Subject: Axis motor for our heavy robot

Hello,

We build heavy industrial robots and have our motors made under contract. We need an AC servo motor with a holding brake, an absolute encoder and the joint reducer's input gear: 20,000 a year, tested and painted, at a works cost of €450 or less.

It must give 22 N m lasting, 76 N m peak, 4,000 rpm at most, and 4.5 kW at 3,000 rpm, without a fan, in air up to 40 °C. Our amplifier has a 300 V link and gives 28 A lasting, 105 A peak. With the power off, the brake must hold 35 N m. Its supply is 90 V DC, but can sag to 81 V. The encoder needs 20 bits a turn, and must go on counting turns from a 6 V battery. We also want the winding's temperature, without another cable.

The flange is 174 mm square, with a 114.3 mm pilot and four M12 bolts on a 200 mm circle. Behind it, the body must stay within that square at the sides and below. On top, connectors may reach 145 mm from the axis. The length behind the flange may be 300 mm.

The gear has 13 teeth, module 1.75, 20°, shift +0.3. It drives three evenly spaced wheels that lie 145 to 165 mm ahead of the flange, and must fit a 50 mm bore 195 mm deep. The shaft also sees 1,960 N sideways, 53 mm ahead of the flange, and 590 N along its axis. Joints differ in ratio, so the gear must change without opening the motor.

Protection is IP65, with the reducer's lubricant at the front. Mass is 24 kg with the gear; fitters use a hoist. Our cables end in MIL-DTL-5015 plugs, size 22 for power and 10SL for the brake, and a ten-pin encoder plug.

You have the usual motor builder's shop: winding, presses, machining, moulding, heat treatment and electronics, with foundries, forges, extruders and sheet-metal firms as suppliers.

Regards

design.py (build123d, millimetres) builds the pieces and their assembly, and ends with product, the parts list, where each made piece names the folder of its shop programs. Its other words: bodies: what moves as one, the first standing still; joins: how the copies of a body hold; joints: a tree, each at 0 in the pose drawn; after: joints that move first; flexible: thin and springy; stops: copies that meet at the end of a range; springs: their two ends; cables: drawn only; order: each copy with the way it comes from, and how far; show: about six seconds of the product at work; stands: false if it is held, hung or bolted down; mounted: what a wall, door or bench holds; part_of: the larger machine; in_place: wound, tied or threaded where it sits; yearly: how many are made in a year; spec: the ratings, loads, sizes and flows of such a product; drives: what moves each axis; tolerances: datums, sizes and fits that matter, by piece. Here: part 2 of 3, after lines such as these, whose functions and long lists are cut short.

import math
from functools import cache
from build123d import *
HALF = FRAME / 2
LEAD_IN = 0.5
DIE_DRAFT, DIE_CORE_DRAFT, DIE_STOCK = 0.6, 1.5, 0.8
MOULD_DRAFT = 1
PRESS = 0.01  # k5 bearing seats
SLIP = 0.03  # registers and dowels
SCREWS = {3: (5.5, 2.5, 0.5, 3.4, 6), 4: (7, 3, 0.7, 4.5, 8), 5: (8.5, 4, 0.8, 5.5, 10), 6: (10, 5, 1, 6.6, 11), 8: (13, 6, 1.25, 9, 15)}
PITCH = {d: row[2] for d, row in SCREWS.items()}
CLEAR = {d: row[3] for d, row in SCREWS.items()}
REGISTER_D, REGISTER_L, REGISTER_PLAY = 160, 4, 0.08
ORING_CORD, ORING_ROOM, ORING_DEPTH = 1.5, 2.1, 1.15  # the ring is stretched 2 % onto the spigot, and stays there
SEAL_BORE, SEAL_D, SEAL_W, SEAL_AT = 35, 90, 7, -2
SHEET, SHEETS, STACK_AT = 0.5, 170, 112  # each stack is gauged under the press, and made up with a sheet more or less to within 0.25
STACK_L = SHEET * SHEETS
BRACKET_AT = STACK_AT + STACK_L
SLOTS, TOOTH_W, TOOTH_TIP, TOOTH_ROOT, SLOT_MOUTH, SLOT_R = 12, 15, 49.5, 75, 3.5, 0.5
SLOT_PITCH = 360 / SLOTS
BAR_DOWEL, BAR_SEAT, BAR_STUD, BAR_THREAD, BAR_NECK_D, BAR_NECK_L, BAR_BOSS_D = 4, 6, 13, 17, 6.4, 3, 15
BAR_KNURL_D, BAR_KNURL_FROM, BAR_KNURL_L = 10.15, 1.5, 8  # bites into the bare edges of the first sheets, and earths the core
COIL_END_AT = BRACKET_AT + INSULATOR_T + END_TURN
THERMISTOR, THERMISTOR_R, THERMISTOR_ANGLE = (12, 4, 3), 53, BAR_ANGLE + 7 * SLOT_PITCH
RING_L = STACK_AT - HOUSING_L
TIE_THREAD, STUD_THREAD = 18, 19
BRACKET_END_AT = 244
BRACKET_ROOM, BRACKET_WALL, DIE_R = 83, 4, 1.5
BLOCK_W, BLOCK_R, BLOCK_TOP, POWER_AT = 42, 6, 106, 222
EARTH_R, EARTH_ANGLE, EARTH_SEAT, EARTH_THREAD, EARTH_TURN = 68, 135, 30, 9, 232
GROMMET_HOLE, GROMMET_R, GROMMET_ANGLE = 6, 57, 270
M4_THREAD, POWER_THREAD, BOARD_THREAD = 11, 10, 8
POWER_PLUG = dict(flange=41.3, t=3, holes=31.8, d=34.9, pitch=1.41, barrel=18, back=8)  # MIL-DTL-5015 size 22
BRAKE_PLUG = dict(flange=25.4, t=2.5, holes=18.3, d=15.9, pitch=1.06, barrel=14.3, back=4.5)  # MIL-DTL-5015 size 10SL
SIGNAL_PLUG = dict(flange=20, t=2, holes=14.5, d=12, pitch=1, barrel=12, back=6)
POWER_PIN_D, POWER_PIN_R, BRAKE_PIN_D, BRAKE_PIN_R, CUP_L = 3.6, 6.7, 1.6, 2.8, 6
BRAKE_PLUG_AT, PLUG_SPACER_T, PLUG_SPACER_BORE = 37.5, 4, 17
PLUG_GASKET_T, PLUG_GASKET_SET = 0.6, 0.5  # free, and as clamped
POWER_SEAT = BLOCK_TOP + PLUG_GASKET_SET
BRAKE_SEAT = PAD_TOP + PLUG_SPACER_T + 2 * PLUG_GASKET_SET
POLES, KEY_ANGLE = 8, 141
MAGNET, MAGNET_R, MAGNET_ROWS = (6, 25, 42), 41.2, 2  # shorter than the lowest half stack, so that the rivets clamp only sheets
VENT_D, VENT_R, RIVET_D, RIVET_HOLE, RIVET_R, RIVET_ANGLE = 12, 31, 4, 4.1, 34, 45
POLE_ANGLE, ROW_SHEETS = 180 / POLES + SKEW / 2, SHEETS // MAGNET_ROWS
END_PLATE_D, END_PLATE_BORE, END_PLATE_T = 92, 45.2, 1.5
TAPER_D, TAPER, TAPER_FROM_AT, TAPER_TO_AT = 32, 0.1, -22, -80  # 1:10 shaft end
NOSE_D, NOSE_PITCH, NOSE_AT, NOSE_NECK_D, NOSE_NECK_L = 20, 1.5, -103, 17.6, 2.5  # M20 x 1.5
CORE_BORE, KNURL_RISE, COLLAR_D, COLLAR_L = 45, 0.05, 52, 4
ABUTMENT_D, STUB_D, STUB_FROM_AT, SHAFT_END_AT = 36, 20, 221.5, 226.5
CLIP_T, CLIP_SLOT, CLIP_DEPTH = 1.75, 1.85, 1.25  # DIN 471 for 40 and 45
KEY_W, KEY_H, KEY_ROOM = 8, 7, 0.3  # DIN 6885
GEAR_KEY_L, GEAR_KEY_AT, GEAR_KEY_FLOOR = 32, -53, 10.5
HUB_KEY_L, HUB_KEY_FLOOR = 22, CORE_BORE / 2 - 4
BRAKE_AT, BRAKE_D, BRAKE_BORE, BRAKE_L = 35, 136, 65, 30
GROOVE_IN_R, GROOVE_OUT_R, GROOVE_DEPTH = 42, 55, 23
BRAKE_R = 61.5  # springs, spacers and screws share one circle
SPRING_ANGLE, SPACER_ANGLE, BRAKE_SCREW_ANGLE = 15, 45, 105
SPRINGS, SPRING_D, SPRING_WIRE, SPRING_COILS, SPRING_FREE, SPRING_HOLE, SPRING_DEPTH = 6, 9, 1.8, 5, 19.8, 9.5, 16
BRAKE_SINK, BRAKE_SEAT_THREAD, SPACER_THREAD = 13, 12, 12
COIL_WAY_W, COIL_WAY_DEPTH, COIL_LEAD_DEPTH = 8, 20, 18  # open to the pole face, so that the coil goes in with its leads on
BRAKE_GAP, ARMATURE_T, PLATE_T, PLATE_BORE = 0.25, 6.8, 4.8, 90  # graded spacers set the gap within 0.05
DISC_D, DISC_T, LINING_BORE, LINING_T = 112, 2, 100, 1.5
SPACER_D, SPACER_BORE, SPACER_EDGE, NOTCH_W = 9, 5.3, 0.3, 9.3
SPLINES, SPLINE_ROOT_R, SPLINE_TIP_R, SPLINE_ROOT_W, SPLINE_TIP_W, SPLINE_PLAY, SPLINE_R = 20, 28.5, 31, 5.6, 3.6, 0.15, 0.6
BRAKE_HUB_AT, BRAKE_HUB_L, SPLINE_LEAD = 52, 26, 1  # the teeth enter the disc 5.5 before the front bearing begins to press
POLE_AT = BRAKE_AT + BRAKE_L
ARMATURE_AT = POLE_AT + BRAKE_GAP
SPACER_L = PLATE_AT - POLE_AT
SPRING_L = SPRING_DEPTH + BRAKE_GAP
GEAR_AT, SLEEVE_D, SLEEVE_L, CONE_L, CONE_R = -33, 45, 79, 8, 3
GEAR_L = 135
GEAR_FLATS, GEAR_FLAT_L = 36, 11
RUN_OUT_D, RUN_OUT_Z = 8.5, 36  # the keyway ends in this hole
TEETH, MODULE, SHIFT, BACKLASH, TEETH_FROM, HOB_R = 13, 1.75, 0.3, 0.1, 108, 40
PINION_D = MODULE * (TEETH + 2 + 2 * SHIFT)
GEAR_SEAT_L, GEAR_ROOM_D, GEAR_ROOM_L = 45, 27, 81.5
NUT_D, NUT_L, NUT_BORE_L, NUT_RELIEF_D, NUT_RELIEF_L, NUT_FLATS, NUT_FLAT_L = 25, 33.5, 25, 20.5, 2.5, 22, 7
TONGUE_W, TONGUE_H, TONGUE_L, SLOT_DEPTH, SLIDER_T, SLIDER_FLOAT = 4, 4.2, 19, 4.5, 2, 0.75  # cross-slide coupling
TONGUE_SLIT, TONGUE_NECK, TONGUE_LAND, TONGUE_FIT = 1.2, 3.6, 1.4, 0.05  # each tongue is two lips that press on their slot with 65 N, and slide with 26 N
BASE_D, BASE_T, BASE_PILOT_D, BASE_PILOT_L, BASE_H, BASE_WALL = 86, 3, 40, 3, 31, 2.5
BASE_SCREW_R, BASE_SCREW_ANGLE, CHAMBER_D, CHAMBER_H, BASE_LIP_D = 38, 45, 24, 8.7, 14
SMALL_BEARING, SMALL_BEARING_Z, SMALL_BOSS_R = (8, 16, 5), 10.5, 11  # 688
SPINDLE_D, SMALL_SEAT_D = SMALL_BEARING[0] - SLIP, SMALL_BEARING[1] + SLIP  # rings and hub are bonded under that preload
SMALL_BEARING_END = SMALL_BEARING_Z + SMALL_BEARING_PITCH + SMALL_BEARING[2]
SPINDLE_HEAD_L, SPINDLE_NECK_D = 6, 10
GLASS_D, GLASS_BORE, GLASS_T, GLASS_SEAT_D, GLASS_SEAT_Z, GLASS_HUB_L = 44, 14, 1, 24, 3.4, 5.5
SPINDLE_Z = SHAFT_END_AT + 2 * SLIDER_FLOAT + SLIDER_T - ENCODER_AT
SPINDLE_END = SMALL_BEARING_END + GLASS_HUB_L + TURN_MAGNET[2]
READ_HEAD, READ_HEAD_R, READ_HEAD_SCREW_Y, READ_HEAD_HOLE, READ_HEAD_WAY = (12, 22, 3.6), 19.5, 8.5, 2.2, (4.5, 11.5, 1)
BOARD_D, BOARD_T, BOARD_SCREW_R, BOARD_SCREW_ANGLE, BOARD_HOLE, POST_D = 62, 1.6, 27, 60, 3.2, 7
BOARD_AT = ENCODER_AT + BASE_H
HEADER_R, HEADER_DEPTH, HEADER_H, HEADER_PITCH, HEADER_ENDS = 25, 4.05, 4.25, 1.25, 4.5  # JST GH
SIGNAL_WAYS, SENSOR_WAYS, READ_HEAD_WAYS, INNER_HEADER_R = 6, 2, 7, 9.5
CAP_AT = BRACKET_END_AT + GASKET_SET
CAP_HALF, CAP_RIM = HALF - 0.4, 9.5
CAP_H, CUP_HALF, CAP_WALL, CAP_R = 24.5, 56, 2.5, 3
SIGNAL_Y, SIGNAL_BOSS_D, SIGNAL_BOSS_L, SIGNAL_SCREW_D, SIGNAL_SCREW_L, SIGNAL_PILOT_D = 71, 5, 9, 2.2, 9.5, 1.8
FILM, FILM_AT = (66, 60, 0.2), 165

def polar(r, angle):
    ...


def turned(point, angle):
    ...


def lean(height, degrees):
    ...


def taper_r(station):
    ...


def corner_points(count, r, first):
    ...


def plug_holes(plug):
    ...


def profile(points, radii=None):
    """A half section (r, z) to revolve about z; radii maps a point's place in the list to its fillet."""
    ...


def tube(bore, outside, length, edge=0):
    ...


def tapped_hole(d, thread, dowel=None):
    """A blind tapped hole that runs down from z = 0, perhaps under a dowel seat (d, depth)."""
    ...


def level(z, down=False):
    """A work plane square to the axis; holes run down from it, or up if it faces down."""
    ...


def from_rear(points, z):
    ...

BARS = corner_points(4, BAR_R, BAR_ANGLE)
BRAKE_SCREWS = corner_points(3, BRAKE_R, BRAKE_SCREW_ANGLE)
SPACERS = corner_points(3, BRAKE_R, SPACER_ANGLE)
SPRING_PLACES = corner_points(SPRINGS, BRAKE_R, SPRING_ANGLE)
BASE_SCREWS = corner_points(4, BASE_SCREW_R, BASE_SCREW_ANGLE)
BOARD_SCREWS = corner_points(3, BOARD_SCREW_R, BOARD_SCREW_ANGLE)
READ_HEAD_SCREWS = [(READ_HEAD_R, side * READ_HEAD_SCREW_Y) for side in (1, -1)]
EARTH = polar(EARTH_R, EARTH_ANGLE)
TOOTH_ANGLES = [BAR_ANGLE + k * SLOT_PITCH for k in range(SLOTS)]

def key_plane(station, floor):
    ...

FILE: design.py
def tooth_gap():
    """One gap of the pinion, along x."""
    pitch_r, angle = MODULE * TEETH / 2, math.radians(20)
    base_r, root_r, tip_r = pitch_r * math.cos(angle), PINION_D / 2 - 2.25 * MODULE, PINION_D / 2 + 0.6
    involute = lambda r: math.tan(math.acos(base_r / r)) - math.acos(base_r / r)
    at_pitch = (MODULE * (math.pi / 2 - 2 * SHIFT * math.tan(angle)) + BACKLASH) / (2 * pitch_r)
    flank = [polar(r, math.degrees(at_pitch - involute(pitch_r) + involute(r))) for r in (base_r + (tip_r - base_r) * k / 5 for k in range(6))]
    foot = (root_r, flank[0][1] - 0.05)
    with BuildSketch() as gap:
        with BuildLine():
            for side in (1, -1):
                Spline([(x, side * y) for x, y in flank])
                Line((foot[0], side * foot[1]), (flank[0][0], side * flank[0][1]))
            Line(foot, (foot[0], -foot[1]))
            Line(flank[-1], (flank[-1][0], -flank[-1][1]))
        make_face()
        fillet(gap.vertices().group_by(Axis.X)[0], 0.38 * MODULE)
    return gap.sketch


def gear_outside():
    """(r, z) from the motor end to the tip; (r, z, radius) ends the blend at the cone's foot."""
    r, foot = PINION_D / 2, SLEEVE_L + CONE_L
    slope = math.atan2(SLEEVE_D / 2 - r, CONE_L)
    run = CONE_R * math.tan(slope / 2)
    return [(SLEEVE_D / 2 - LEAD_IN, 0), (SLEEVE_D / 2, LEAD_IN), (SLEEVE_D / 2, SLEEVE_L), (r + run * math.sin(slope), foot - run * math.cos(slope)),
            (r, foot + run, CONE_R), (r, GEAR_L - 1), (r - 1, GEAR_L)]


GEAR_SEAT = [(taper_r(GEAR_AT) + LEAD_IN, 0), (taper_r(GEAR_AT - LEAD_IN), LEAD_IN), (taper_r(GEAR_AT - GEAR_SEAT_L), GEAR_SEAT_L)]
GEAR_KEYWAY_TO, GEAR_KEYWAY_L = GEAR_KEY_FLOOR + KEY_H + KEY_ROOM, RUN_OUT_Z + 1


def make_input_gear():
    """z runs from the motor end to the tip; the keyway looks along x."""
    gap, outside = level(TEETH_FROM) * tooth_gap(), gear_outside()
    with BuildPart() as flute:
        extrude(gap, GEAR_L - TEETH_FROM + 1, dir=(0, 0, 1))
        revolve(gap, Axis((PINION_D / 2 - 2.25 * MODULE + HOB_R, 0, TEETH_FROM), (0, -1, 0)), 27)  # the hob's run-out
    with BuildPart() as gear:
        revolve(profile([*outside[:3], (PINION_D / 2, SLEEVE_L + CONE_L), *outside[5:], (CLEAR[8] / 2, GEAR_L), (CLEAR[8] / 2, GEAR_ROOM_L),
                         (GEAR_ROOM_D / 2, GEAR_ROOM_L), (GEAR_ROOM_D / 2, GEAR_SEAT_L + 1), *GEAR_SEAT[::-1]], {3: CONE_R}), Axis.Z)
        with BuildSketch():
            with PolarLocations(GEAR_FLATS / 2, 2, 90):
                Rectangle(SLEEVE_D, SLEEVE_D, align=(Align.MIN, Align.CENTER))
        extrude(amount=GEAR_FLAT_L, mode=Mode.SUBTRACT)
        with BuildSketch():
            Rectangle(GEAR_KEYWAY_TO, KEY_W, align=(Align.MIN, Align.CENTER))
        extrude(amount=GEAR_KEYWAY_L, mode=Mode.SUBTRACT)
        with BuildSketch(key_plane(RUN_OUT_Z, 0)):
            Circle(RUN_OUT_D / 2)
        extrude(amount=SLEEVE_D, mode=Mode.SUBTRACT)
        with PolarLocations(0, TEETH, 180 / TEETH):
            add(flute.part, mode=Mode.SUBTRACT)
    return gear.part


NUT_INSIDE = [(NOSE_D / 2 + LEAD_IN, 0), (NOSE_D / 2, LEAD_IN), (NOSE_D / 2, NUT_BORE_L - NUT_RELIEF_L), (NUT_RELIEF_D / 2, NUT_BORE_L - NUT_RELIEF_L),
              (NUT_RELIEF_D / 2, NUT_BORE_L), (4, NUT_BORE_L), (4, NUT_L)]


def make_draw_nut():
    with BuildPart() as nut:
        revolve(profile([*NUT_INSIDE, (NUT_D / 2 - LEAD_IN, NUT_L), (NUT_D / 2, NUT_L - LEAD_IN), (NUT_D / 2, LEAD_IN), (NUT_D / 2 - LEAD_IN, 0)]), Axis.Z)
        with BuildSketch(level(NUT_L - NUT_FLAT_L)):
            with PolarLocations(NUT_FLATS / 2, 2, 90):
                Rectangle(NUT_D, NUT_D, align=(Align.MIN, Align.CENTER))
        extrude(amount=NUT_FLAT_L, mode=Mode.SUBTRACT)
    return nut.part


# ---------------------------------------------------------------- brake

def make_brake_magnet_body():
    outer, inner = (BRAKE_D - 2 * SLIP) / 2, BRAKE_BORE / 2
    with BuildPart() as body:
        revolve(profile([(inner, 0), (outer - LEAD_IN, 0), (outer, LEAD_IN), (outer, BRAKE_L), (inner, BRAKE_L)]), Axis.Z)
        revolve(Pos(Z=BRAKE_L - GROOVE_DEPTH) * tube(2 * GROOVE_IN_R, 2 * GROOVE_OUT_R, GROOVE_DEPTH), Axis.Z, mode=Mode.SUBTRACT)
        with Locations(from_rear(SPRING_PLACES, BRAKE_L)):
            Hole(SPRING_HOLE / 2, SPRING_DEPTH)
        with Locations(from_rear(BRAKE_SCREWS, BRAKE_L)):
            CounterBoreHole(CLEAR[5] / 2, SPRING_HOLE / 2, BRAKE_SINK, BRAKE_L)
        with Locations(from_rear(SPACERS, BRAKE_L)):
            add(tapped_hole(5, SPACER_THREAD), mode=Mode.SUBTRACT)
        with BuildSketch(level(BRAKE_L)):
            with Locations((0, GROOVE_OUT_R - 1)):
                Rectangle(COIL_WAY_W, outer, align=(Align.CENTER, Align.MIN))
        extrude(amount=-COIL_WAY_DEPTH, mode=Mode.SUBTRACT)
    return body.part


def make_brake_coil():
    with BuildPart() as coil:
        revolve(tube(2 * GROOVE_IN_R + 0.2, 2 * GROOVE_OUT_R - 0.2, GROOVE_DEPTH - 1), Axis.Z)
    return coil.part


def notches(first):
    """Three notches in the rim, on the circle of the brake's screws."""
    with BuildSketch() as pattern:
        with PolarLocations(BRAKE_R, 3, first):
            SlotCenterPoint((NOTCH_W, 0), (0, 0), NOTCH_W)
    return pattern.sketch


def make_brake_armature():
    """The spacers take its torque; the other notches pass the screws that fix the closed brake."""
    with BuildPart() as armature:
        with BuildSketch():
            Circle(BRAKE_D / 2)
            Circle(BRAKE_BORE / 2, mode=Mode.SUBTRACT)
            add([notches(SPACER_ANGLE), notches(BRAKE_SCREW_ANGLE)], mode=Mode.SUBTRACT)
        extrude(amount=ARMATURE_T)
    return armature.part


def make_brake_plate():
    with BuildPart() as plate:
        with BuildSketch():
            Circle(BRAKE_D / 2)
            Circle(PLATE_BORE / 2, mode=Mode.SUBTRACT)
            add(notches(BRAKE_SCREW_ANGLE), mode=Mode.SUBTRACT)
            with Locations(SPACERS):
                Circle(CLEAR[5] / 2, mode=Mode.SUBTRACT)
        extrude(amount=PLATE_T)
    return plate.part


def make_brake_spacer():
    with BuildPart() as spacer:
        revolve(tube(SPACER_BORE, SPACER_D, SPACER_L, SPACER_EDGE), Axis.Z)
    return spacer.part


def make_brake_spring():
    with BuildPart() as spring:
        revolve(tube(SPRING_D - 2 * SPRING_WIRE, SPRING_D, SPRING_L), Axis.Z)
    return spring.part


def spline_corners(play=0):
    tooth = [(SPLINE_ROOT_R + 2 * play, -SPLINE_ROOT_W / 2 - play / 4), (SPLINE_TIP_R + 2 * play, -SPLINE_TIP_W / 2 - play / 4)]
    tooth += [(x, -y) for x, y in tooth[::-1]]
    return [turned(p, k * 360 / SPLINES) for k in range(SPLINES) for p in tooth]


def spline(play=0):
    with BuildSketch() as outline:
        Polygon(spline_corners(play), align=None)
        fillet(outline.vertices(), SPLINE_R)
    return outline.sketch


def make_brake_disc():
    with BuildPart() as disc:
        with BuildSketch():
            Circle(DISC_D / 2)
            add(spline(SPLINE_PLAY), mode=Mode.SUBTRACT)
        extrude(amount=DISC_T)
    return disc.part


def make_brake_lining():
    with BuildPart() as lining:
        revolve(tube(LINING_BORE, DISC_D, LINING_T), Axis.Z)
    return lining.part


def brake_hub_bore(d):
    with BuildSketch() as bore:
        Circle(d / 2)
        Rectangle(HUB_KEY_FLOOR + KEY_H + KEY_ROOM, KEY_W, align=(Align.MIN, Align.CENTER))
    return bore.sketch


def brake_hub_blank(bore):
    with BuildPart() as hub:
        with BuildSketch():
            add(spline())
            add(brake_hub_bore(bore), mode=Mode.SUBTRACT)
        extrude(amount=BRAKE_HUB_L)
        with BuildSketch(Plane.XZ):  # the teeth lead into the disc
            Polygon((SPLINE_ROOT_R + 0.5, 0), (SPLINE_TIP_R + 1, 0), (SPLINE_TIP_R + 1, SPLINE_LEAD), (SPLINE_TIP_R - 0.3, SPLINE_LEAD), align=None)
        revolve(axis=Axis.Z, mode=Mode.SUBTRACT)
        land_r, land_z = CORE_BORE / 2 + 0.2, BRAKE_HUB_L - LEAD_IN  # the bore leads onto the shaft
        revolve(profile([(0, BRAKE_HUB_L), (land_r + LEAD_IN, BRAKE_HUB_L), (land_r, land_z), (0, land_z)]), Axis.Z, mode=Mode.SUBTRACT)
    return hub.part


def make_brake_hub():
    return brake_hub_blank(CORE_BORE)


# ---------------------------------------------------------------- encoder

BASE_FRONT_CUT = [(BASE_D / 2 + 2, 0), ((BASE_PILOT_D - SLIP) / 2, 0), ((BASE_PILOT_D - SLIP) / 2, LEAD_IN - BASE_PILOT_L),
                  ((BASE_PILOT_D - SLIP) / 2 - LEAD_IN, -BASE_PILOT_L), (CHAMBER_D / 2, -BASE_PILOT_L)]
BASE_BORE_CUT = [(SMALL_SEAT_D / 2 + 0.6, SMALL_BEARING_END + 0.3), (SMALL_SEAT_D / 2, SMALL_BEARING_END - 0.3),
                 (SMALL_SEAT_D / 2, SMALL_BEARING_Z), (BASE_LIP_D / 2, SMALL_BEARING_Z), (BASE_LIP_D / 2, CHAMBER_H - 0.5)]


@cache
def encoder_base_casting():
    """Die casting with its machining stock; the die parts at the mounting face."""
    skin, wall_r = DIE_STOCK / 2, BOARD_D / 2
    nose, end, dome_r, dome_h = -BASE_PILOT_L - skin, BASE_H + skin, CHAMBER_D / 2 + BASE_WALL, CHAMBER_H + BASE_WALL
    bore_r, lip_r, pilot_r = SMALL_BEARING[1] / 2 - skin, BASE_LIP_D / 2 - skin, BASE_PILOT_D / 2 + skin
    with BuildPart() as casting:
        revolve(profile([(CHAMBER_D / 2 + 0.4, nose), (pilot_r, nose), (pilot_r + 0.2, -DIE_STOCK), (BASE_D / 2, -DIE_STOCK), (BASE_D / 2 - 0.2, BASE_T),
                         (wall_r + 0.4, BASE_T), (wall_r, end), (wall_r - BASE_WALL, end), (wall_r - BASE_WALL - 0.7, BASE_T), (dome_r + 0.3, BASE_T),
                         (dome_r, dome_h), (SMALL_BOSS_R + 0.3, dome_h), (SMALL_BOSS_R, SMALL_BEARING_END), (bore_r, SMALL_BEARING_END),
                         (bore_r - 0.4, SMALL_BEARING_Z + skin), (lip_r, SMALL_BEARING_Z + skin), (lip_r - 0.1, CHAMBER_H), (CHAMBER_D / 2, CHAMBER_H)],
                        {2: 1, 5: 1, 8: 1, 9: 1, 10: 1, 11: 1, 17: 1}), Axis.Z)
        with Locations(from_rear(BOARD_SCREWS, BASE_T)):
            Cone(POST_D / 2 + 0.6, POST_D / 2, end - BASE_T, align=(Align.CENTER, Align.CENTER, Align.MIN))
    return casting.part


def make_encoder_base():
    with BuildPart() as base:
        add(encoder_base_casting())
        revolve(profile([*BASE_FRONT_CUT, (CHAMBER_D / 2, -10), (BASE_D / 2 + 2, -10)]), Axis.Z, mode=Mode.SUBTRACT)
        revolve(profile([(0, SMALL_BEARING_END + 0.3), *BASE_BORE_CUT, (0, CHAMBER_H - 0.5)]), Axis.Z, mode=Mode.SUBTRACT)
        split(bisect_by=level(BASE_H), keep=Keep.BOTTOM)
        with Locations(from_rear(BASE_SCREWS, BASE_T)):
            Hole(CLEAR[4] / 2, BASE_T)
        with Locations(from_rear(BOARD_SCREWS, BASE_H)):
            add(tapped_hole(3, BOARD_THREAD), mode=Mode.SUBTRACT)
    return base.part


SPINDLE_OUTLINE = [(STUB_D / 2 - 0.3, SPINDLE_Z), (STUB_D / 2, SPINDLE_Z + 0.3), (STUB_D / 2, SPINDLE_Z + SPINDLE_HEAD_L), (SPINDLE_NECK_D / 2, SPINDLE_Z + SPINDLE_HEAD_L),
                   (SPINDLE_NECK_D / 2, SMALL_BEARING_Z), (SPINDLE_D / 2, SMALL_BEARING_Z), (SPINDLE_D / 2, SPINDLE_END - LEAD_IN), (SMALL_BEARING[0] / 2 - LEAD_IN, SPINDLE_END)]


def make_encoder_shaft():
    """z = 0 is the encoder's mounting face."""
    with BuildPart() as spindle:
        revolve(profile([(0, SPINDLE_Z), *SPINDLE_OUTLINE, (0, SPINDLE_END)]), Axis.Z)
        with Locations((0, 0, SPINDLE_Z)):
            Box(TONGUE_W, 2 * STUB_D, 2 * SLOT_DEPTH, mode=Mode.SUBTRACT)
    return spindle.part


GLASS_HUB_OUTLINE = [(SPINDLE_NECK_D / 2, 0), (SPINDLE_NECK_D / 2, 1), (GLASS_SEAT_D / 2, 1), (GLASS_SEAT_D / 2, GLASS_SEAT_Z), (GLASS_BORE / 2 - 0.1, GLASS_SEAT_Z),
                     (GLASS_BORE / 2 - 0.1, GLASS_HUB_L - 0.3), (GLASS_BORE / 2 - 0.4, GLASS_HUB_L)]


def make_encoder_hub():
    with BuildPart() as hub:
        revolve(profile([(SMALL_BEARING[0] / 2, 0), *GLASS_HUB_OUTLINE, (SMALL_BEARING[0] / 2, GLASS_HUB_L)]), Axis.Z)
    return hub.part


def coupling_slider_blank(neck, land):
    """z = 0 is the face toward the motor; the two slit tongues cross, and their tips lead into the slots."""
    lip = [(TONGUE_SLIT / 2, 0), (neck / 2, 0), (neck / 2, TONGUE_H - TONGUE_LAND), (land / 2, TONGUE_H - TONGUE_LAND), (land / 2, TONGUE_H - (land - TONGUE_NECK)),
           (TONGUE_NECK / 2, TONGUE_H), (TONGUE_SLIT / 2 + lean(TONGUE_H, MOULD_DRAFT), TONGUE_H)]
    with BuildSketch() as lips:
        Polygon(list(dict.fromkeys(lip)), align=None)
        mirror(about=Plane.YZ)
    with BuildPart() as slider:
        with BuildSketch():
            Circle(STUB_D / 2)
        extrude(amount=SLIDER_T, taper=MOULD_DRAFT)
        for side in (Plane((0, 0, 0), x_dir=(0, 1, 0), z_dir=(-1, 0, 0)), Plane((0, 0, SLIDER_T), x_dir=(1, 0, 0), z_dir=(0, -1, 0))):
            extrude(side * lips.sketch, TONGUE_L / 2, both=True)
    return slider.part


def make_coupling_slider():
    return coupling_slider_blank(TONGUE_NECK, TONGUE_W + TONGUE_FIT)


def make_encoder_board():
    with BuildPart() as board:
        with BuildSketch():
            Circle(BOARD_D / 2)
            with Locations(BOARD_SCREWS):
                Circle(BOARD_HOLE / 2, mode=Mode.SUBTRACT)
            with Locations(READ_HEAD_SCREWS):
                Circle(READ_HEAD_HOLE / 2, mode=Mode.SUBTRACT)
            with Locations((READ_HEAD_R, 0)):  # the read head's plug passes here
                RectangleRounded(*READ_HEAD_WAY, mode=Mode.SUBTRACT)
        extrude(amount=BOARD_T)
    return board.part


# ---------------------------------------------------------------- bought parts

def ring(bore, outside, length, edge=0):
    with BuildPart() as part:
        revolve(tube(bore, outside, length, edge), Axis.Z)
    return part.part


def block(size):
    with BuildPart() as part:
        Box(*size, align=(Align.CENTER, Align.CENTER, Align.MIN))
    return part.part


def cap_screw(d, length):
    """ISO 4762."""
    head, socket, tip = SCREWS[d][0] / 2, SCREWS[d][1], min(0.12 * d, 0.6)
    with BuildPart() as screw:
        revolve(profile([(0, -length), (d / 2 - tip, -length), (d / 2, tip - length), (d / 2, 0), (head, 0), (head, 0.9 * d), (0.9 * head, d), (0, d)]), Axis.Z)
        with BuildSketch(level(d)):
            RegularPolygon(socket / 2, 6, major_radius=False)
        extrude(amount=-0.55 * d, mode=Mode.SUBTRACT)
    return screw.part


def pan_screw(d, length, head, height, tip):
    """Pan head with a cross recess."""
    with BuildPart() as screw:
        revolve(profile([(0, -length), (d / 2 - min(tip, 0.4 * d), -length), (d / 2, tip - length), (d / 2, 0), (head / 2, 0), (head / 2, height), (0, height)],
                        {5: 0.55 * height}), Axis.Z)
        with BuildSketch(level(height)):
            Rectangle(0.55 * head, 0.13 * head)
            Rectangle(0.13 * head, 0.55 * head)
        extrude(amount=-0.6 * height, mode=Mode.SUBTRACT)
    return screw.part


def ball_track(size, play=0):
    """The section of the room that a bearing's balls sweep."""
    bore, outside, width = size
    with BuildSketch(Plane.XZ) as balls:
        with Locations(((bore + outside) / 4, width / 2)):
            Circle(0.15 * (outside - bore) + play)
    return balls.sketch


def bearing_inner(size):
    bore, outside, width = size
    with BuildPart() as inner:
        revolve(tube(bore, bore + 0.32 * (outside - bore), width), Axis.Z)
        revolve(ball_track(size, 0.02), Axis.Z, mode=Mode.SUBTRACT)
    return inner.part


def bearing_outer(size):
    bore, outside, width = size
    shield_r, land_r, r, edge = (bore + 0.33 * (outside - bore)) / 2, (outside - 0.25 * (outside - bore)) / 2, outside / 2, 0.06 * width
    side = [(shield_r, 0.3), (land_r, 0.3), (land_r, 0), (r - edge, 0), (r, edge)]
    with BuildPart() as outer:
        revolve(profile([*side, *[(x, width - z) for x, z in side[::-1]]]), Axis.Z)
        revolve(ball_track(size), Axis.Z)
    return outer.part


def make_shaft_seal():
    """z = 0 is the outer face. The sealing lip and its groove open toward the gear's lubricant; the dust lip lies inside."""
    r, s = SEAL_BORE / 2, SEAL_D / 2
    lip = [(r, 1.4), (r + 1.2, 0.3), (r + 3.5, 0.3), (r + 3.5, 3), (r + 4.2, 3.7), (r + 5.8, 3.7), (r + 6.5, 3), (r + 7, 0.8)]
    face = [(r + 7.5, -0.5), (r + 9, -0.5), (r + 9.5, 0.5), (s - 9, 0.5), (s - 8.5, 0), (s - 0.5, 0), (s, 0.7)]
    back = [(s, SEAL_W - 0.7), (s - 0.5, SEAL_W), (s - 2.5, SEAL_W), (s - 2.5, 2.8), (r + 9.5, 2.8), (r + 8.5, 5.3), (r, 5.3), (r, 4.9), (r + 1.8, 3.8), (r + 1.5, 2.8)]
    with BuildPart() as seal:
        revolve(profile(lip + face + back), Axis.Z)
    return seal.part


def wave_washer(bore, outside, sheet, height, gap=0):
    def crest_line(radius):
        wave = (height - sheet) / 2
        return Edge.make_spline([(*polar(radius, a), wave + wave * math.cos(math.radians(3 * a))) for a in range(0, 360, 10)], periodic=True)

    with BuildPart() as washer:
        extrude(Face.make_surface_from_curves(crest_line(bore / 2), crest_line(outside / 2)), amount=sheet, dir=(0, 0, 1))
        if gap:
            Box(outside, gap, 4 * height, align=(Align.MAX, Align.CENTER, Align.CENTER), mode=Mode.SUBTRACT)
    return washer.part


def make_read_head():
    """z = 0 is the face that is screwed to the board."""
    with BuildPart() as head:
        with BuildSketch():
            RectangleRounded(*READ_HEAD[:2], 1)
            with Locations((0, READ_HEAD_SCREW_Y), (0, -READ_HEAD_SCREW_Y)):
                Circle(1, mode=Mode.SUBTRACT)
        extrude(amount=READ_HEAD[2])
    return head.part


def circlip(d, lug, back):
    """DIN 471, as it sits in its groove."""
    inner, gap, wide, hole = d / 2 - CLIP_DEPTH, 5.6, 5, 2.5
    across = (gap + wide) / 2
    with BuildPart() as clip:
        with BuildSketch() as flat:
            with Locations((0, 0.2 * back)):
                Circle(inner + 0.8 * back)
            with Locations((-across, -0.6 * inner), (across, -0.6 * inner)):
                Rectangle(wide, inner + lug, align=(Align.CENTER, Align.MAX))
            Circle(inner + lug, mode=Mode.INTERSECT)
            Circle(inner, mode=Mode.SUBTRACT)
            Rectangle(gap, inner + 2 * lug, align=(Align.CENTER, Align.MAX), mode=Mode.SUBTRACT)
            fillet(flat.vertices(), 0.15 * back)
            down = math.sqrt((inner + lug - hole) ** 2 - across**2)
            with Locations((-across, -down), (across, -down)):
                Circle(hole / 2, mode=Mode.SUBTRACT)
        extrude(amount=CLIP_T)
    return clip.part


def parallel_key(length):
    with BuildPart() as key:
        with BuildSketch():
            SlotOverall(length, KEY_W)
        extrude(amount=KEY_H)
        chamfer(key.edges().group_by(Axis.Z)[0] + key.edges().group_by(Axis.Z)[-1], 0.3)
    return key.part


def make_rotor_rivet():
    grip, r, head, height = STACK_L + 2 * END_PLATE_T, RIVET_D / 2, 0.875 * RIVET_D, 0.6 * RIVET_D
    with BuildPart() as rivet:
        revolve(profile([(0, height), (head, height), (head, 0), (r, 0), (r, -grip), (head, -grip), (head, -grip - height), (0, -grip - height)],
                        {1: 0.9 * height, 6: 0.9 * height}), Axis.Z)
    return rivet.part


def make_housing_o_ring():
    with BuildPart() as o_ring:
        Torus((REGISTER_D + ORING_CORD) / 2, ORING_CORD / 2)
    return o_ring.part


def receptacle(plug, pins, pin_d, hole=3.2):
    """Box-mounting receptacle with its insert; z = 0 is the flange's underside, and the key lies toward y."""
    r, t, tip, pitch = plug["d"] / 2, plug["t"], plug["t"] + plug["barrel"], plug["pitch"]
    bore, floor = r - 0.7 * pitch - 0.6, t + 2
    thread = [(r - 0.55 * pitch * (k % 2 == 0), t + 3 + k * pitch / 2) for k in range(2 * int((plug["barrel"] - 3.5) / pitch) + 1)]
    with BuildPart() as shell:
        with BuildSketch():
            RectangleRounded(plug["flange"], plug["flange"], (plug["flange"] - plug["holes"]) / 2 - 0.5)
            with Locations(plug_holes(plug)):
                Circle(hole / 2, mode=Mode.SUBTRACT)
        extrude(amount=t)
        revolve(profile([(0, -plug["back"]), (r, -plug["back"]), (r, t), (thread[0][0], t), *thread, (thread[0][0], tip), (bore, tip), (bore, floor), (0, floor)]), Axis.Z)
        with Locations((0, bore, floor)):
            Box(1.5, 2.4, plug["barrel"] - 3, align=(Align.CENTER, Align.CENTER, Align.MIN))
        with Locations(from_rear(pins, floor)):
            Hole(pin_d / 2, floor + plug["back"])
    return shell.part


def contact(plug, d):
    """A round-nosed pin, with its solder cup behind the insert."""
    tip, cup = plug["t"] + plug["barrel"] - 1.5, -plug["back"] - CUP_L * min(d / 3, 1)
    with BuildPart() as pin:
        revolve(profile([(0, cup), (d / 2, cup), (d / 2, tip), (0, tip)], {2: 0.45 * d}), Axis.Z)
    return pin.part


def plug_gasket(plug, hole=3.2):
    with BuildPart() as gasket:
        with BuildSketch():
            RectangleRounded(plug["flange"] - 0.3, plug["flange"] - 0.3, (plug["flange"] - plug["holes"]) / 2 - 0.5)
            Circle(plug["d"] / 2 + 0.1, mode=Mode.SUBTRACT)
            with Locations(plug_holes(plug)):
                Circle(hole / 2, mode=Mode.SUBTRACT)
        extrude(amount=PLUG_GASKET_T)
    return gasket.part


def header(ways):
    """Side-entry board socket; its mouth looks along x."""
    wide = (ways - 1) * HEADER_PITCH + HEADER_ENDS
    with BuildPart() as socket:
        Box(HEADER_DEPTH, wide, HEADER_H, align=(Align.CENTER, Align.CENTER, Align.MIN))
        with Locations((1, 0, HEADER_H / 2)):
            Box(HEADER_DEPTH, wide - 1.6, HEADER_H - 1.2, mode=Mode.SUBTRACT)
    return socket.part


def header_plug(ways):
    with BuildPart() as plug:
        with Locations((1 - HEADER_DEPTH / 2, 0, HEADER_H / 2)):
            Box(HEADER_DEPTH + 1.5, (ways - 1) * HEADER_PITCH + HEADER_ENDS - 1.6, HEADER_H - 1.2, align=(Align.MIN, Align.CENTER, Align.CENTER))
    return plug.part


TERMINAL_T, TERMINAL_L, TERMINAL_D = 1, 19, 5.5
LOCK_WASHER = (4.6, 7.6, 0.9)  # DIN 127 B for M4, pressed flat


def make_earth_terminal():
    with BuildPart() as terminal:
        with BuildSketch():
            Circle(4.5)
            Rectangle(TERMINAL_L / 2 + 1, 4, align=(Align.MIN, Align.CENTER))
            Circle(4.3 / 2, mode=Mode.SUBTRACT)
        extrude(amount=TERMINAL_T)
        with BuildSketch(Plane.YZ.offset(TERMINAL_L / 2)):
            with Locations((0, TERMINAL_D / 2)):
                Circle(TERMINAL_D / 2)
        extrude(amount=TERMINAL_L / 2)
    return terminal.part


def make_earth_washer():
    with BuildPart() as washer:
        revolve(tube(*LOCK_WASHER), Axis.Z)
        with Locations(Location((LOCK_WASHER[1] / 2, 0, LOCK_WASHER[2] / 2), (30, 0, 0))):
            Box(LOCK_WASHER[1] / 2, 0.3, 4 * LOCK_WASHER[2], mode=Mode.SUBTRACT)
    return washer.part


def make_grommet():
    r, lip = GROMMET_HOLE / 2, 1.2
    with BuildPart() as grommet:
        revolve(profile([(1, -lip), (r + 1, -lip), (r + 1, 0), (r, 0), (r, BRACKET_WALL), (r + 1, BRACKET_WALL), (r + 1, BRACKET_WALL + lip), (1, BRACKET_WALL + lip)]), Axis.Z)
    return grommet.part


# ---------------------------------------------------------------- places

MOTOR = Plane((0, 0, HALF), x_dir=(-1, 0, 0), z_dir=(0, 1, 0)).location
ROTOR = MOTOR * Rot(Z=KEY_ANGLE)
FLIP = Rot(X=180)
FRONT, REAR, UP, DOWN = [0, -1, 0], [0, 1, 0], [0, 0, 1], [0, 0, -1]
POWER_PINS = corner_points(4, POWER_PIN_R, 45)
BRAKE_PINS = corner_points(3, BRAKE_PIN_R, 30)
SIGNAL_PINS = corner_points(8, 3.2, 22.5) + corner_points(2, 1, 0)
SIGNAL_PIN_D, SIGNAL_HOLE = 0.7, 2.4
SIGNAL_AT = CAP_AT + CAP_RIM + PLUG_GASKET_SET
HEADERS = [(HEADER_R, 90, SIGNAL_WAYS), (HEADER_R, GROMMET_ANGLE, SENSOR_WAYS), (INNER_HEADER_R, 0, READ_HEAD_WAYS)]


def at(station, point=(0, 0), turn=0, frame=MOTOR):
    return frame * Location((*point, station), (0, 0, turn))


def spun(station, point=(0, 0), turn=0):
    return at(station, point, turn, ROTOR)


def above(station, height, point=(0, 0)):
    return Location((point[0], station + point[1], HALF + height))


def header_place(k):
    r, angle, _ = HEADERS[k]
    return at(BOARD_AT + BOARD_T, polar(r, angle), angle)


def place(r, angle, station):
    return list(at(station, polar(r, angle)).position)


def way(angle, along=0):
    """The direction at that angle round the axis, leaning toward the rear by along."""
    x, y = polar(1, angle)
    return list(Vector(-x, along, y).normalized())

def cable(d, finish, *points):
    return {"d": d, "finish": finish, "through": [["frame", list(p), list(w)] for p, w in points]}


PHASE_LEAD_D, LINK_D, LINK_RISE, LINK_SIDE, SMALL_LEAD_D, SIGNAL_LEAD_D, RIBBON_T = 3.4, 2.8, 10, 3, 1.5, 2.4, 1
LINK_RADII, EARTH_LEAD_R = [69, 63, 57], 74  # a ring for each phase, and one for the earth
FIRST_COILS = [angle - 180 for angle in TOOTH_ANGLES[:3]]  # half a turn from the block, so that the connector lifts out on its leads
LEADS_RISE, LEADS_FROM = 14.5, 72  # the leads lie between the links and the bracket's ribs
LEADS_AT = COIL_END_AT + LEADS_RISE


def arc(r, first, last, station):
    """Points along a circle round the axis."""
    count = max(round(abs(first - last) / 20), 1)
    return [(place(r, a, station), way(a + math.copysign(90, last - first))) for a in (first + k * (last - first) / count for k in range(count + 1))]


def link(r, first, last):
    """A sleeved link that arches over the rear coil ends from one coil to another, clockwise."""
    first, last, bend, middle = first - LINK_SIDE, last + LINK_SIDE, math.degrees(LINK_RISE / r), (first + last) / 2
    arch = arc(r, first - bend, last + bend, COIL_END_AT + LINK_RISE) if first - last > SLOT_PITCH else [(place(r, middle, COIL_END_AT + LINK_RISE), way(middle - 90))]
    return cable(LINK_D, "cream fabric", (place(r, first, COIL_END_AT), REAR), *arch, (place(r, last, COIL_END_AT), FRONT))


def power_lead(colour, pin, r, last, end):
    cup = above(POWER_AT, POWER_SEAT - POWER_PLUG["back"] - CUP_L, POWER_PINS[pin]).position
    return cable(PHASE_LEAD_D, colour, (cup, DOWN), *arc(r, LEADS_FROM, last, LEADS_AT), end)


def brake_lead(pin, r, side):
    """Lies in a loop beside the magnet body, so that the connector lifts out."""
    cup = above(BRAKE_PLUG_AT, BRAKE_SEAT - BRAKE_PLUG["back"] - CUP_L * BRAKE_PIN_D / 3, BRAKE_PINS[pin]).position
    out, back = BRAKE_AT, POLE_AT - COIL_LEAD_DEPTH
    hole = lambda height: above(back, height, (side * 0.9, 0)).position
    return cable(SMALL_LEAD_D, "yellow plastic", (cup, DOWN), *arc(r, 80, 60, out), (place(r, 55, (out + back) / 2), REAR), *arc(r, 60, 84.5, back),
                 (hole(BRAKE_D / 2), DOWN), (hole(GROOVE_OUT_R - 0.1), DOWN))


EARTH_PLACE = at(BRACKET_AT + EARTH_SEAT, EARTH, EARTH_TURN) * FLIP
THERMISTOR_PLACE = at(COIL_END_AT, polar(THERMISTOR_R, THERMISTOR_ANGLE), THERMISTOR_ANGLE + 90)
PLUG_END_R, PLUG_AT = HEADER_R + HEADER_DEPTH / 2 + 2.5, BOARD_AT + BOARD_T + HEADER_H / 2
UNDER_SHELF_AT = SIGNAL_AT - SIGNAL_PLUG["back"] - 1.3
LOOP_R, LOOP_AT = 42, 261  # the signal lead lies once round the cup, so that the cap comes off

cables = [
    *[power_lead(colour, pin, r, first + LINK_SIDE + math.degrees(LEADS_RISE / r), (place(r, first + LINK_SIDE, COIL_END_AT), FRONT))
      for r, first, pin, colour in zip(LINK_RADII, FIRST_COILS, (2, 3, 0), ("black plastic", "white plastic", "red plastic"))],
    *[link(r, first - 90 * n, first - 90 * (n + 1)) for r, first in zip(LINK_RADII, FIRST_COILS) for n in range(3)],
    *[link(LINK_RADII[2], FIRST_COILS[k + 1] + 90, FIRST_COILS[k] + 90) for k in range(2)],
    power_lead("green plastic", 1, EARTH_LEAD_R, -170, ((EARTH_PLACE * Pos(TERMINAL_L, 0, TERMINAL_D / 2)).position, way(EARTH_TURN + 180))),
    brake_lead(0, 73, -1),
    brake_lead(1, 75.5, 1),
    cable(SMALL_LEAD_D, "white plastic", (place(THERMISTOR_R, THERMISTOR_ANGLE, COIL_END_AT + THERMISTOR[2]), REAR), (place(THERMISTOR_R, THERMISTOR_ANGLE, LEADS_AT - 3), REAR),
          (place(GROMMET_R, GROMMET_ANGLE, BRACKET_END_AT - BRACKET_WALL - 3), REAR), (place(GROMMET_R, GROMMET_ANGLE, BRACKET_END_AT + 1), REAR),
          (place(GROMMET_R - 6, GROMMET_ANGLE, BRACKET_END_AT + 7), way(GROMMET_ANGLE + 180, 0.2)), (place(PLUG_END_R, GROMMET_ANGLE, PLUG_AT), way(GROMMET_ANGLE + 180))),
    cable(SIGNAL_LEAD_D, "grey plastic", (place(PLUG_END_R, 90, PLUG_AT), UP), *arc(LOOP_R, 115, 350, LOOP_AT), *arc(LOOP_R, 50, 70, UNDER_SHELF_AT),
          (place(CUP_HALF, 90, UNDER_SHELF_AT), UP), (place(SIGNAL_Y - 3.5, 90, UNDER_SHELF_AT), UP)),
    cable(RIBBON_T, "grey plastic", (place(READ_HEAD_R, 0, BOARD_AT), REAR), (place(PLUG_END_R - HEADER_R + INNER_HEADER_R, 0, PLUG_AT), way(180))),
]


# ---------------------------------------------------------------- product

def copies(name, count, first=1):
    return [f"{name}-{k}" for k in range(first, first + count)]


def put(names, side, travel):
    return {"put": [names] if isinstance(names, str) else names, "from": side, "travel": travel}


def stacked(sheets):
    return [{"put": sheets[:1]}, *[put(sheet, REAR, 2 * SHEET) for sheet in sheets[1:]]]


def made(folder, material, finish, *threads):
    return {"folder": folder, "material": material, "finish": finish, **({"threads": list(threads)} if threads else {})}


def bought(name, material, finish, grams, **more):
    return {"bought": name, "material": material, "finish": finish, "grams": grams, **more}


def thread(male, d, pitch, start, end):
    return {"male": male, "d": d, "pitch": pitch, "from": list(start), "to": list(end)}


def k5_seat(bearing, station, upper):
    """ISO 286 k5 on the bearing's bore, as a band on the seat that is drawn."""
    bore, _, width = bearing
    return {"at": [0, (bore + PRESS) / 2, station + width / 2], "size": [round(limit - PRESS, 3) for limit in (0.002, upper)]}


BODY_PAINT = "#2e3033 paint"
POWER_CONNECTOR = "circular receptacle MS3102A22-22P, 4 pins, 46 A, 600 V"
BRAKE_CONNECTOR = "circular receptacle MS3102A10SL-3P, 3 pins, 13 A"
SIGNAL_CONNECTOR = "circular receptacle JN2 series, 10 pins, 3 A, IP67"
STATOR_SHEETS, ROTOR_SHEETS = copies("Stator sheet", SHEETS), copies("Rotor sheet", SHEETS)
MAGNETS, COILS = copies("Rotor magnet", POLES * MAGNET_ROWS), copies("Stator coil", SLOTS)
POWER_UNIT = ["Power connector-1", *copies("Power contact", len(POWER_PINS))]
BRAKE_UNIT = ["Brake connector-1", *copies("Brake contact", len(BRAKE_PINS))]
SIGNAL_UNIT = ["Encoder connector-1", *copies("Encoder contact", len(SIGNAL_PINS))]
FRONT_RINGS, REAR_RINGS = ([f"{end} bearing {side} ring-1" for side in ("inner", "outer")] for end in ("Front", "Rear"))
WEDGES, LINERS, BAR_COPIES = copies("Slot wedge", SLOTS), copies("Slot liner", SLOTS), copies("Stack bar", len(BARS))
SMALL_RINGS = [[f"Encoder bearing {side} ring-{k}" for side in ("inner", "outer")] for k in (1, 2)]

product = {
    "name": "AC servo motor with holding brake, absolute encoder and input gear, for a robot axis",
    "yearly": 20000,
    "part_of": "industrial robot",
    "stands": False,
    "mounted": ["Front housing-1"],  # its flange is bolted to the joint's casting
    "pieces": {
        "Front housing": made("front_housing", "cast iron", BODY_PAINT),  # flange face, pilot and fits stay bright
        "Stator ring": made("stator_ring", "aluminium A380", BODY_PAINT,
                            *[thread(False, 8, PITCH[8], (*p, RING_L - BAR_DOWEL), (*p, RING_L - STUD_THREAD)) for p in BARS]),
        "Rear bracket": made("rear_bracket", "aluminium A380", BODY_PAINT),
        "Stator sheet": made("stator_sheet", "electrical steel M400-50A", BODY_PAINT),  # only the welded stack's outside is painted
        "Stack bar": made("stack_bar", "free-cutting steel 11SMnPb30", "steel", thread(True, 8, PITCH[8], (0, 0, -BAR_NECK_L), (0, 0, -BAR_STUD))),
        "Slot liner": {**made("slot_liner", "PET", "cream plastic"), "flexible": True},  # springs open against its slot; class F laminate of polyester film and aramid paper
        "End insulator": made("end_insulator", "PBT-GF30 V0", "white plastic"),
        "Bearing retainer": made("bearing_retainer", "steel DC01", "zinc steel"),
        "Shaft": made("shaft", "steel C45", "bright steel", thread(True, NOSE_D, NOSE_PITCH, (0, 0, TAPER_TO_AT - NOSE_NECK_L), (0, 0, NOSE_AT))),
        "Rotor sheet": made("rotor_sheet", "electrical steel M400-50A", "steel"),
        "Rotor end plate": made("rotor_end_plate", "stainless steel 304", "stainless steel"),
        "Input gear": made("input_gear", "case-hardening steel 16MnCr5", "bright steel"),
        "Draw nut": made("draw_nut", "steel C45", "blackened steel", thread(False, NOSE_D, NOSE_PITCH, (0, 0, 0), (0, 0, NUT_BORE_L - NUT_RELIEF_L))),
        "Brake magnet body": made("brake_magnet_body", "mild steel S235", "zinc steel"),
        "Brake armature": made("brake_armature", "mild steel S235", "steel"),
        "Brake plate": made("brake_plate", "mild steel S235", "steel"),
        "Brake spacer": made("brake_spacer", "free-cutting steel 11SMnPb30", "steel"),
        "Brake spring": made("brake_spring", "spring steel", "blackened steel"),
        "Brake disc": made("brake_disc", "steel C45", "steel"),
        "Brake lining": made("brake_lining", "bakelite", "brown plastic"),  # phenolic friction compound, with a static friction of 0.35 at the least
        "Brake hub": made("brake_hub", "sintered steel", "steel"),
        "Encoder base": made("encoder_base", "aluminium A380", "aluminium"),
        "Encoder shaft": made("encoder_shaft", "stainless steel 303", "stainless steel"),
        "Encoder hub": made("encoder_hub", "stainless steel 303", "stainless steel"),
        "Coupling slider": made("coupling_slider", "PPS-GF40", "black plastic"),  # grows with heat nearly as its steel slots do
        "Encoder board": made("encoder_board", "FR4", "green"),
        "Cap": made("cap", "PBT-GF30 V0", "#d8283a plastic"),
        "Cap gasket": made("cap_gasket", "foam", "black rubber"),  # closed-cell nitrile sponge
        "Connector spacer": made("connector_spacer", "PBT-GF30 V0", "black plastic"),
        "Rating label": made("rating_label", "PET", "#f5e000 plastic"),
        "Label film": made("label_film", "PET", "#17181a plastic"),
        "Slot wedge": made("slot_wedge", "PBT-GF30 V0", "cream plastic"),
        "Bearing sleeve": made("bearing_sleeve", "steel C45", "bright steel"),
        "Stator coil": bought("enamelled copper wire 1.25 mm, class F, 16 turns of 4 strands", "copper", "copper", 174),
        "Brake coil": bought("enamelled copper wire 0.28 mm, 2470 turns, potted in epoxy: brake coil 90 V DC 38 W, frees 35 N m", "copper", "copper", 440),
        "Rotor magnet": bought("neodymium magnet N42UH 42 x 25 x 6, coated", "neodymium", "nickel", 47.3),
        "Turn magnet": bought("neodymium ring magnet N35UH 12 x 8 x 3, magnetised across, 180 C", "neodymium", "nickel", 1.4),
        "Thermistor": bought("NTC thermistor 10 k, 200 C, bead and lead double-sleeved: reinforced insulation, 4 kV AC, 6 kV impulse", "glass", "white plastic", 0.4),
        "Encoder disc": bought("glass code disc 44 x 14 x 1, chrome pattern, absolute 20 bit", "glass", "chrome", 3.4),
        "Read head": bought("reflective read head for the code disc, absolute 20 bit, SPI, 3.3 V 50 mA, 125 C, with ribbon lead", "PPS-GF40", "black plastic", 1.5,
                            threads=[thread(False, 2, 0.4, (0, y, 0), (0, y, READ_HEAD[2])) for _, y in READ_HEAD_SCREWS]),
        "Front bearing inner ring": bought("deep-groove ball bearing 6208-2Z, 40 x 80 x 18", "bearing steel 100Cr6", "bright steel", 115),
        "Front bearing outer ring": bought("deep-groove ball bearing 6208-2Z, 40 x 80 x 18", "bearing steel 100Cr6", "bright steel", 255),
        "Rear bearing inner ring": bought("deep-groove ball bearing 6206-2Z, 30 x 62 x 16", "bearing steel 100Cr6", "bright steel", 62),
        "Rear bearing outer ring": bought("deep-groove ball bearing 6206-2Z, 30 x 62 x 16", "bearing steel 100Cr6", "bright steel", 138),
        "Encoder bearing inner ring": {"bought": "BEARING 688"},
        "Encoder bearing outer ring": {"bought": "BEARING 688"},
        "Shaft seal": bought("rotary shaft seal 35 x 90 x 7, type AS, fkm", "rubber FKM", "black rubber", 55),
        "Wave washer": bought("wave spring washer for bearing 6206, gap type, 62 x 52.3 x 0.7, 120 N", "spring steel", "bright steel", 4.7, flexible=True),
        "Encoder wave washer": bought("wave spring washer for bearing 688, 15.6 x 12.8 x 0.2, 20 N", "spring steel", "bright steel", 0.1, flexible=True),
        "Bearing circlip": bought("shaft circlip DIN 471 40 x 1.75, groove 37.5 x 1.85", "spring steel", "blackened spring steel", 6, flexible=True),
        "Hub circlip": bought("shaft circlip DIN 471 45 x 1.75, groove 42.5 x 1.85", "spring steel", "blackened spring steel", 7.2, flexible=True),
        "Gear key": bought("parallel key DIN6885 A 8 x 7 x 32, steel C45", "steel C45", "bright steel", 13.3),
        "Hub key": bought("parallel key DIN6885 A 8 x 7 x 22, steel C45", "steel C45", "bright steel", 8.9),
        "Support washer": bought("support washer DIN 988 S 40 x 50 x 2.5, hardened", "spring steel", "bright steel", 13.7),
        "Earth washer": bought("spring lock washer M4, DIN 127 B, 4.1 x 7.6 x 0.9", "spring steel", "zinc steel", 0.2),
        "Seal washer": bought("bonded seal M8, 8.7 x 14 x 1, nitrile, 400 bar", "steel", "zinc steel", 0.6),
        "Housing O-ring": {"bought": "ORING 157x1.5"},
        "Rotor rivet": {"bought": "RIVET 4x88"},  # drawn as set; its second head is upset after fitting
        "Power connector": bought(POWER_CONNECTOR, "aluminium", "black paint", 42),
        "Power contact": bought(POWER_CONNECTOR, "brass", "silver", 3),
        "Brake connector": bought(BRAKE_CONNECTOR, "aluminium", "black paint", 9),
        "Brake contact": bought(BRAKE_CONNECTOR, "brass", "silver", 0.4),
        "Encoder connector": bought(SIGNAL_CONNECTOR, "PBT-GF30", "black plastic", 4),
        "Encoder contact": bought(SIGNAL_CONNECTOR, "brass", "gold", 0.07),
        "Power connector gasket": bought("flange gasket for MIL-DTL-5015 size 22", "rubber NBR", "black rubber", 0.5),
        "Brake connector gasket": bought("flange gasket for MIL-DTL-5015 size 10SL", "rubber NBR", "black rubber", 0.3),
        "Encoder connector gasket": bought("flange gasket for JN2 series receptacle", "rubber NBR", "black rubber", 0.2),
        "Signal socket": bought("board socket JST SM06B-GHS-TB", "PA6", "cream plastic", 0.2),
        "Signal plug": bought("latching plug JST GHR-06V-S", "PBT-GF30", "white plastic", 0.1),
        "Sensor socket": bought("board socket JST SM02B-GHS-TB", "PA6", "cream plastic", 0.1),
        "Sensor plug": bought("latching plug JST GHR-02V-S", "PBT-GF30", "white plastic", 0.05),
        "Read head socket": bought("board socket JST SM07B-GHS-TB", "PA6", "cream plastic", 0.2),
        "Read head plug": bought("latching plug JST GHR-07V-S", "PBT-GF30", "white plastic", 0.1),
        "Earth terminal": bought("crimp ring terminal M4, bare, 4-6 mm2", "copper", "tin", 1.5),
        "Grommet": bought("silicone grommet for a 6 mm hole, 2 mm bore, 4 mm panel", "silicone", "black rubber", 0.3),
        "Flange screw": {"bought": "ISO4762 M6x60", "finish": "blackened steel"},  # 8 N m and thread lock, like the bracket screws
        "Bracket screw": {"bought": "ISO4762 M6x50", "finish": "blackened steel"},
        "Brake screw, thread lock": {"bought": "ISO4762 M5x25", "finish": "blackened steel"},
        "Retainer screw, thread lock": {"bought": "ISO4762 M4x10", "finish": "blackened steel"},
        "Encoder screw": {"bought": "ISO4762 M4x12"},  # with thread lock, like the cap, connector and board screws
        "Cap screw": {"bought": "ISO4762 M4x12"},
        "Earth screw": {"bought": "ISO4762 M4x8"},
        "Gear bolt, thread lock": {"bought": "ISO4762 M8x65", "finish": "blackened steel"},
        "Connector screw": {"bought": "ISO7045 M3x12", "finish": "blackened steel"},
        "Board screw": {"bought": "ISO7045 M3x8"},
        "Read head screw": {"bought": "ISO7045 M2x4"},
        "Encoder connector screw": {"bought": "TAPPING 2.2x9.5"},
    },
    "bodies": {
        "frame": ["Front housing-1"],
        "rotor": ["Shaft-1", *ROTOR_SHEETS, *MAGNETS, *copies("Rotor end plate", 2), *copies("Rotor rivet", 4), FRONT_RINGS[0], REAR_RINGS[0],
                  "Bearing circlip-1", "Support washer-1", *copies("Hub circlip", 2), "Hub key-1", "Brake hub-1", "Brake disc-1", *copies("Brake lining", 2),
                  "Gear key-1", "Draw nut-1", "Input gear-1", "Seal washer-1", "Gear bolt, thread lock-1",
                  "Coupling slider-1", "Encoder shaft-1", "Encoder hub-1", "Encoder disc-1", "Turn magnet-1", *copies("Encoder bearing inner ring", 2)],
        "armature": ["Brake armature-1"],
    },
    "joins": [
        *[[a, b, "weld"] for a, b in zip(STATOR_SHEETS, STATOR_SHEETS[1:])],  # laser seams along the stack's corners
        *[[STATOR_SHEETS[round((BAR_KNURL_FROM + BAR_KNURL_L / 2) / SHEET)], bar, "press"] for bar in BAR_COPIES],  # every sheet on the knurls grips
        # The winding's varnish bonds wedges, liners and insulators to each other and to every sheet beside them
        *[[wedge, liner, "glue"] for wedge, liner in zip(WEDGES, LINERS)], *[[liner, STATOR_SHEETS[SHEETS // 2], "glue"] for liner in LINERS],
        ["End insulator-1", STATOR_SHEETS[0], "glue"], ["End insulator-2", STATOR_SHEETS[-1], "glue"],
        *[[sheet, "Shaft-1", "press"] for sheet in ROTOR_SHEETS],  # the riveted core goes onto the knurl as one
        *[[magnet, ROTOR_SHEETS[SHEETS // 4 + k // POLES * SHEETS // 2], "glue"] for k, magnet in enumerate(MAGNETS)],  # bonded to every sheet beside it
        *[[coil, "End insulator-2", "tie"] for coil in COILS],  # wound over the liners and both insulators, and set in varnish
        ["Thermistor-1", COILS[7], "glue"],
        [FRONT_RINGS[0], "Shaft-1", "press"], [REAR_RINGS[0], "Shaft-1", "press"], ["Shaft seal-1", "Front housing-1", "press"], ["Bearing sleeve-1", "Rear bracket-1", "press"],
        ["Brake coil-1", "Brake magnet body-1", "glue"], ["Brake lining-1", "Brake disc-1", "glue"], ["Brake lining-2", "Brake disc-1", "glue"],
        *[[inner, "Encoder shaft-1", "glue"] for inner, _ in SMALL_RINGS], *[[outer, "Encoder base-1", "glue"] for _, outer in SMALL_RINGS],
        ["Encoder hub-1", "Encoder shaft-1", "glue"], ["Encoder disc-1", "Encoder hub-1", "glue"], ["Turn magnet-1", "Encoder shaft-1", "glue"],
        *[[f"{name} socket-1", "Encoder board-1", "solder"] for name in ("Signal", "Sensor", "Read head")],
        *[[f"{name} plug-1", f"{name} socket-1", "press"] for name in ("Signal", "Sensor", "Read head")],  # they latch
        ["Label film-1", STATOR_SHEETS[int((FILM_AT - STACK_AT) / SHEET)], "glue"], ["Rating label-1", "Label film-1", "glue"],  # the film sticks to every sheet under it
    ],
    "joints": [
        {"name": "brake", "type": "slide", "on": "frame", "moves": "armature", "at": place(0, 0, ARMATURE_AT), "axis": FRONT, "range": [0, BRAKE_GAP]},
        {"name": "rotor", "type": "hinge", "on": "frame", "moves": "rotor", "at": place(0, 0, 0), "axis": FRONT, "after": {"brake": BRAKE_GAP}},
    ],
    "stops": [{"joint": "brake", "at": 0, "between": ["Brake armature-1", "Brake lining-1"]},
              {"joint": "brake", "at": BRAKE_GAP, "between": ["Brake armature-1", "Brake magnet body-1"]}],
    "springs": [{"copy": name, "from": ["frame", list(at(POLE_AT - SPRING_DEPTH, p).position)], "to": ["armature", list(at(ARMATURE_AT, p).position)]}
                for name, p in zip(copies("Brake spring", SPRINGS), SPRING_PLACES)],
    "drives": [{"joint": "rotor", "by": ["Stator coil-1", "Rotor magnet-1"], "rated": 22, "peak": 76, "speed": 24000, "brake": True}],
    # Supplies, all from the robot's controller, whose two-channel stop circuit cuts those of the motor and the brake:
    #   motor   servo amplifier, 300 V link, 28 A lasting and 105 A peak: power connector A, B, C -> phase leads -> four coils a phase -> star
    #   earth   power connector D -> earth screw -> rear bracket -> bracket screws, on bare seats -> stack bars -> ring, and by their knurls the welded core
    #   brake   90 V DC, 0.43 A, with its suppressor: two pins of the brake connector -> two leads -> brake coil
    #   encoder 5 V, 0.1 A: encoder connector -> six-core lead with the RS-485 pair and shield -> J1 of the encoder board; 3.3 V from J3 -> ribbon -> read head
    #   battery 6 V, 10 uA, by the same lead -> turn counter and its two magnetic sensors, which go on counting while the 5 V is off
    #   sensor  3.3 V from the encoder board's J2 -> twin lead -> thermistor
    "cables": cables,
    "order": [
        {"put": ["Front housing-1"]},
        put(FRONT_RINGS, REAR, 50), put("Bearing retainer-1", REAR, 30), put(copies("Retainer screw, thread lock", 3), REAR, 40),
        {"group": "disc", "steps": [{"put": ["Brake disc-1"]}, put("Brake lining-1", FRONT, 5), put("Brake lining-2", REAR, 5)]},
        # The brake is closed over a mandrel that centres its disc, and is run in and tested as a unit
        {"group": "brake", "steps": [{"put": ["Brake magnet body-1"]}, put("Brake coil-1", REAR, 28), put(copies("Brake spring", SPRINGS), REAR, 20), put("Brake armature-1", REAR, 15),
                                     put(copies("Brake spacer", 3), REAR, 15), put("@disc", REAR, 10), put("Brake plate-1", REAR, 10),
                                     put(copies("Brake screw, thread lock", 3, 4), REAR, 30)]},
        put("@brake", REAR, 25), put(copies("Brake screw, thread lock", 3), REAR, 60),
        {"group": "front half", "steps": [*stacked(ROTOR_SHEETS[:ROW_SHEETS]), put(MAGNETS[:POLES], REAR, 45)]},
        {"group": "rear half", "steps": [*stacked(ROTOR_SHEETS[ROW_SHEETS:]), put(MAGNETS[POLES:], REAR, 45)]},
        {"group": "core", "steps": [{"put": ["Rotor end plate-1"]}, put("@front half", REAR, 2), put("@rear half", REAR, 2), put("Rotor end plate-2", REAR, 2),
                                    put(copies("Rotor rivet", 4), REAR, 95)]},
        {"group": "shaft", "steps": [{"put": ["Shaft-1"]}, put("Hub circlip-2", FRONT, 184), put("Hub key-1", way(KEY_ANGLE), 15), put("Brake hub-1", FRONT, 182),
                                     put("Hub circlip-1", FRONT, 156), put("Support washer-1", FRONT, 135)]},
        {"group": "rotor", "steps": [{"put": ["@core"]}, put("@shaft", FRONT, 120), put(REAR_RINGS, REAR, 25)]},
        put("@rotor", REAR, 190), put("Bearing circlip-1", FRONT, 114), put("Shaft seal-1", FRONT, 109),  # the rotor is turned until it drops into the spline, and then pressed home
        {"group": "stack", "steps": [*stacked(STATOR_SHEETS), put(LINERS, REAR, 90),
                                     put("End insulator-1", FRONT, 10), put("End insulator-2", REAR, 10), {"put": COILS, "in_place": "wound"},
                                     put(WEDGES, REAR, 115), put("Thermistor-1", REAR, 10)]},
        {"group": "bracket", "steps": [{"put": ["Rear bracket-1"]}, put("Bearing sleeve-1", FRONT, 30), put("Grommet-1", REAR, 10), put("Earth terminal-1", FRONT, 35),
                                       put("Earth washer-1", FRONT, 35), put("Earth screw-1", FRONT, 45), put("Wave washer-1", FRONT, 30)]},
        # The bars are tightened to 10 N m and thread-locked, and liquid gasket seals both end faces of the varnished stack
        {"group": "stator", "steps": [{"put": ["Stator ring-1"]}, put(BAR_COPIES, REAR, 20), put("@stack", REAR, 110), put("@bracket", REAR, 15),
                                      put(copies("Bracket screw", 4), REAR, 60), put("Housing O-ring-1", FRONT, 10)]},
        # The stator slides down the quill of a press, which passes through the encoder's register and holds the shaft by its rear centre against the magnets' pull
        put("@stator", REAR, 180), put(copies("Flange screw", 4), FRONT, 70),
        # Each connector is soldered to its leads before it is set down
        put("Power connector gasket-1", UP, 10), put(POWER_UNIT, UP, 20), put(copies("Connector screw", 4), UP, 35),
        put("Brake connector gasket-1", UP, 10), put("Connector spacer-1", UP, 10), put("Brake connector gasket-2", UP, 10), put(BRAKE_UNIT, UP, 15),
        put(copies("Connector screw", 4, 5), UP, 30),
        {"group": "code disc", "steps": [{"put": ["Encoder hub-1"]}, put("Encoder disc-1", REAR, 5)]},
        {"group": "board", "steps": [{"put": ["Encoder board-1"]}, put(["Signal socket-1", "Sensor socket-1", "Read head socket-1"], REAR, 5), put("Read head-1", FRONT, 5),
                                     put(copies("Read head screw", 2), REAR, 8), put("Read head plug-1", way(0), 8)]},
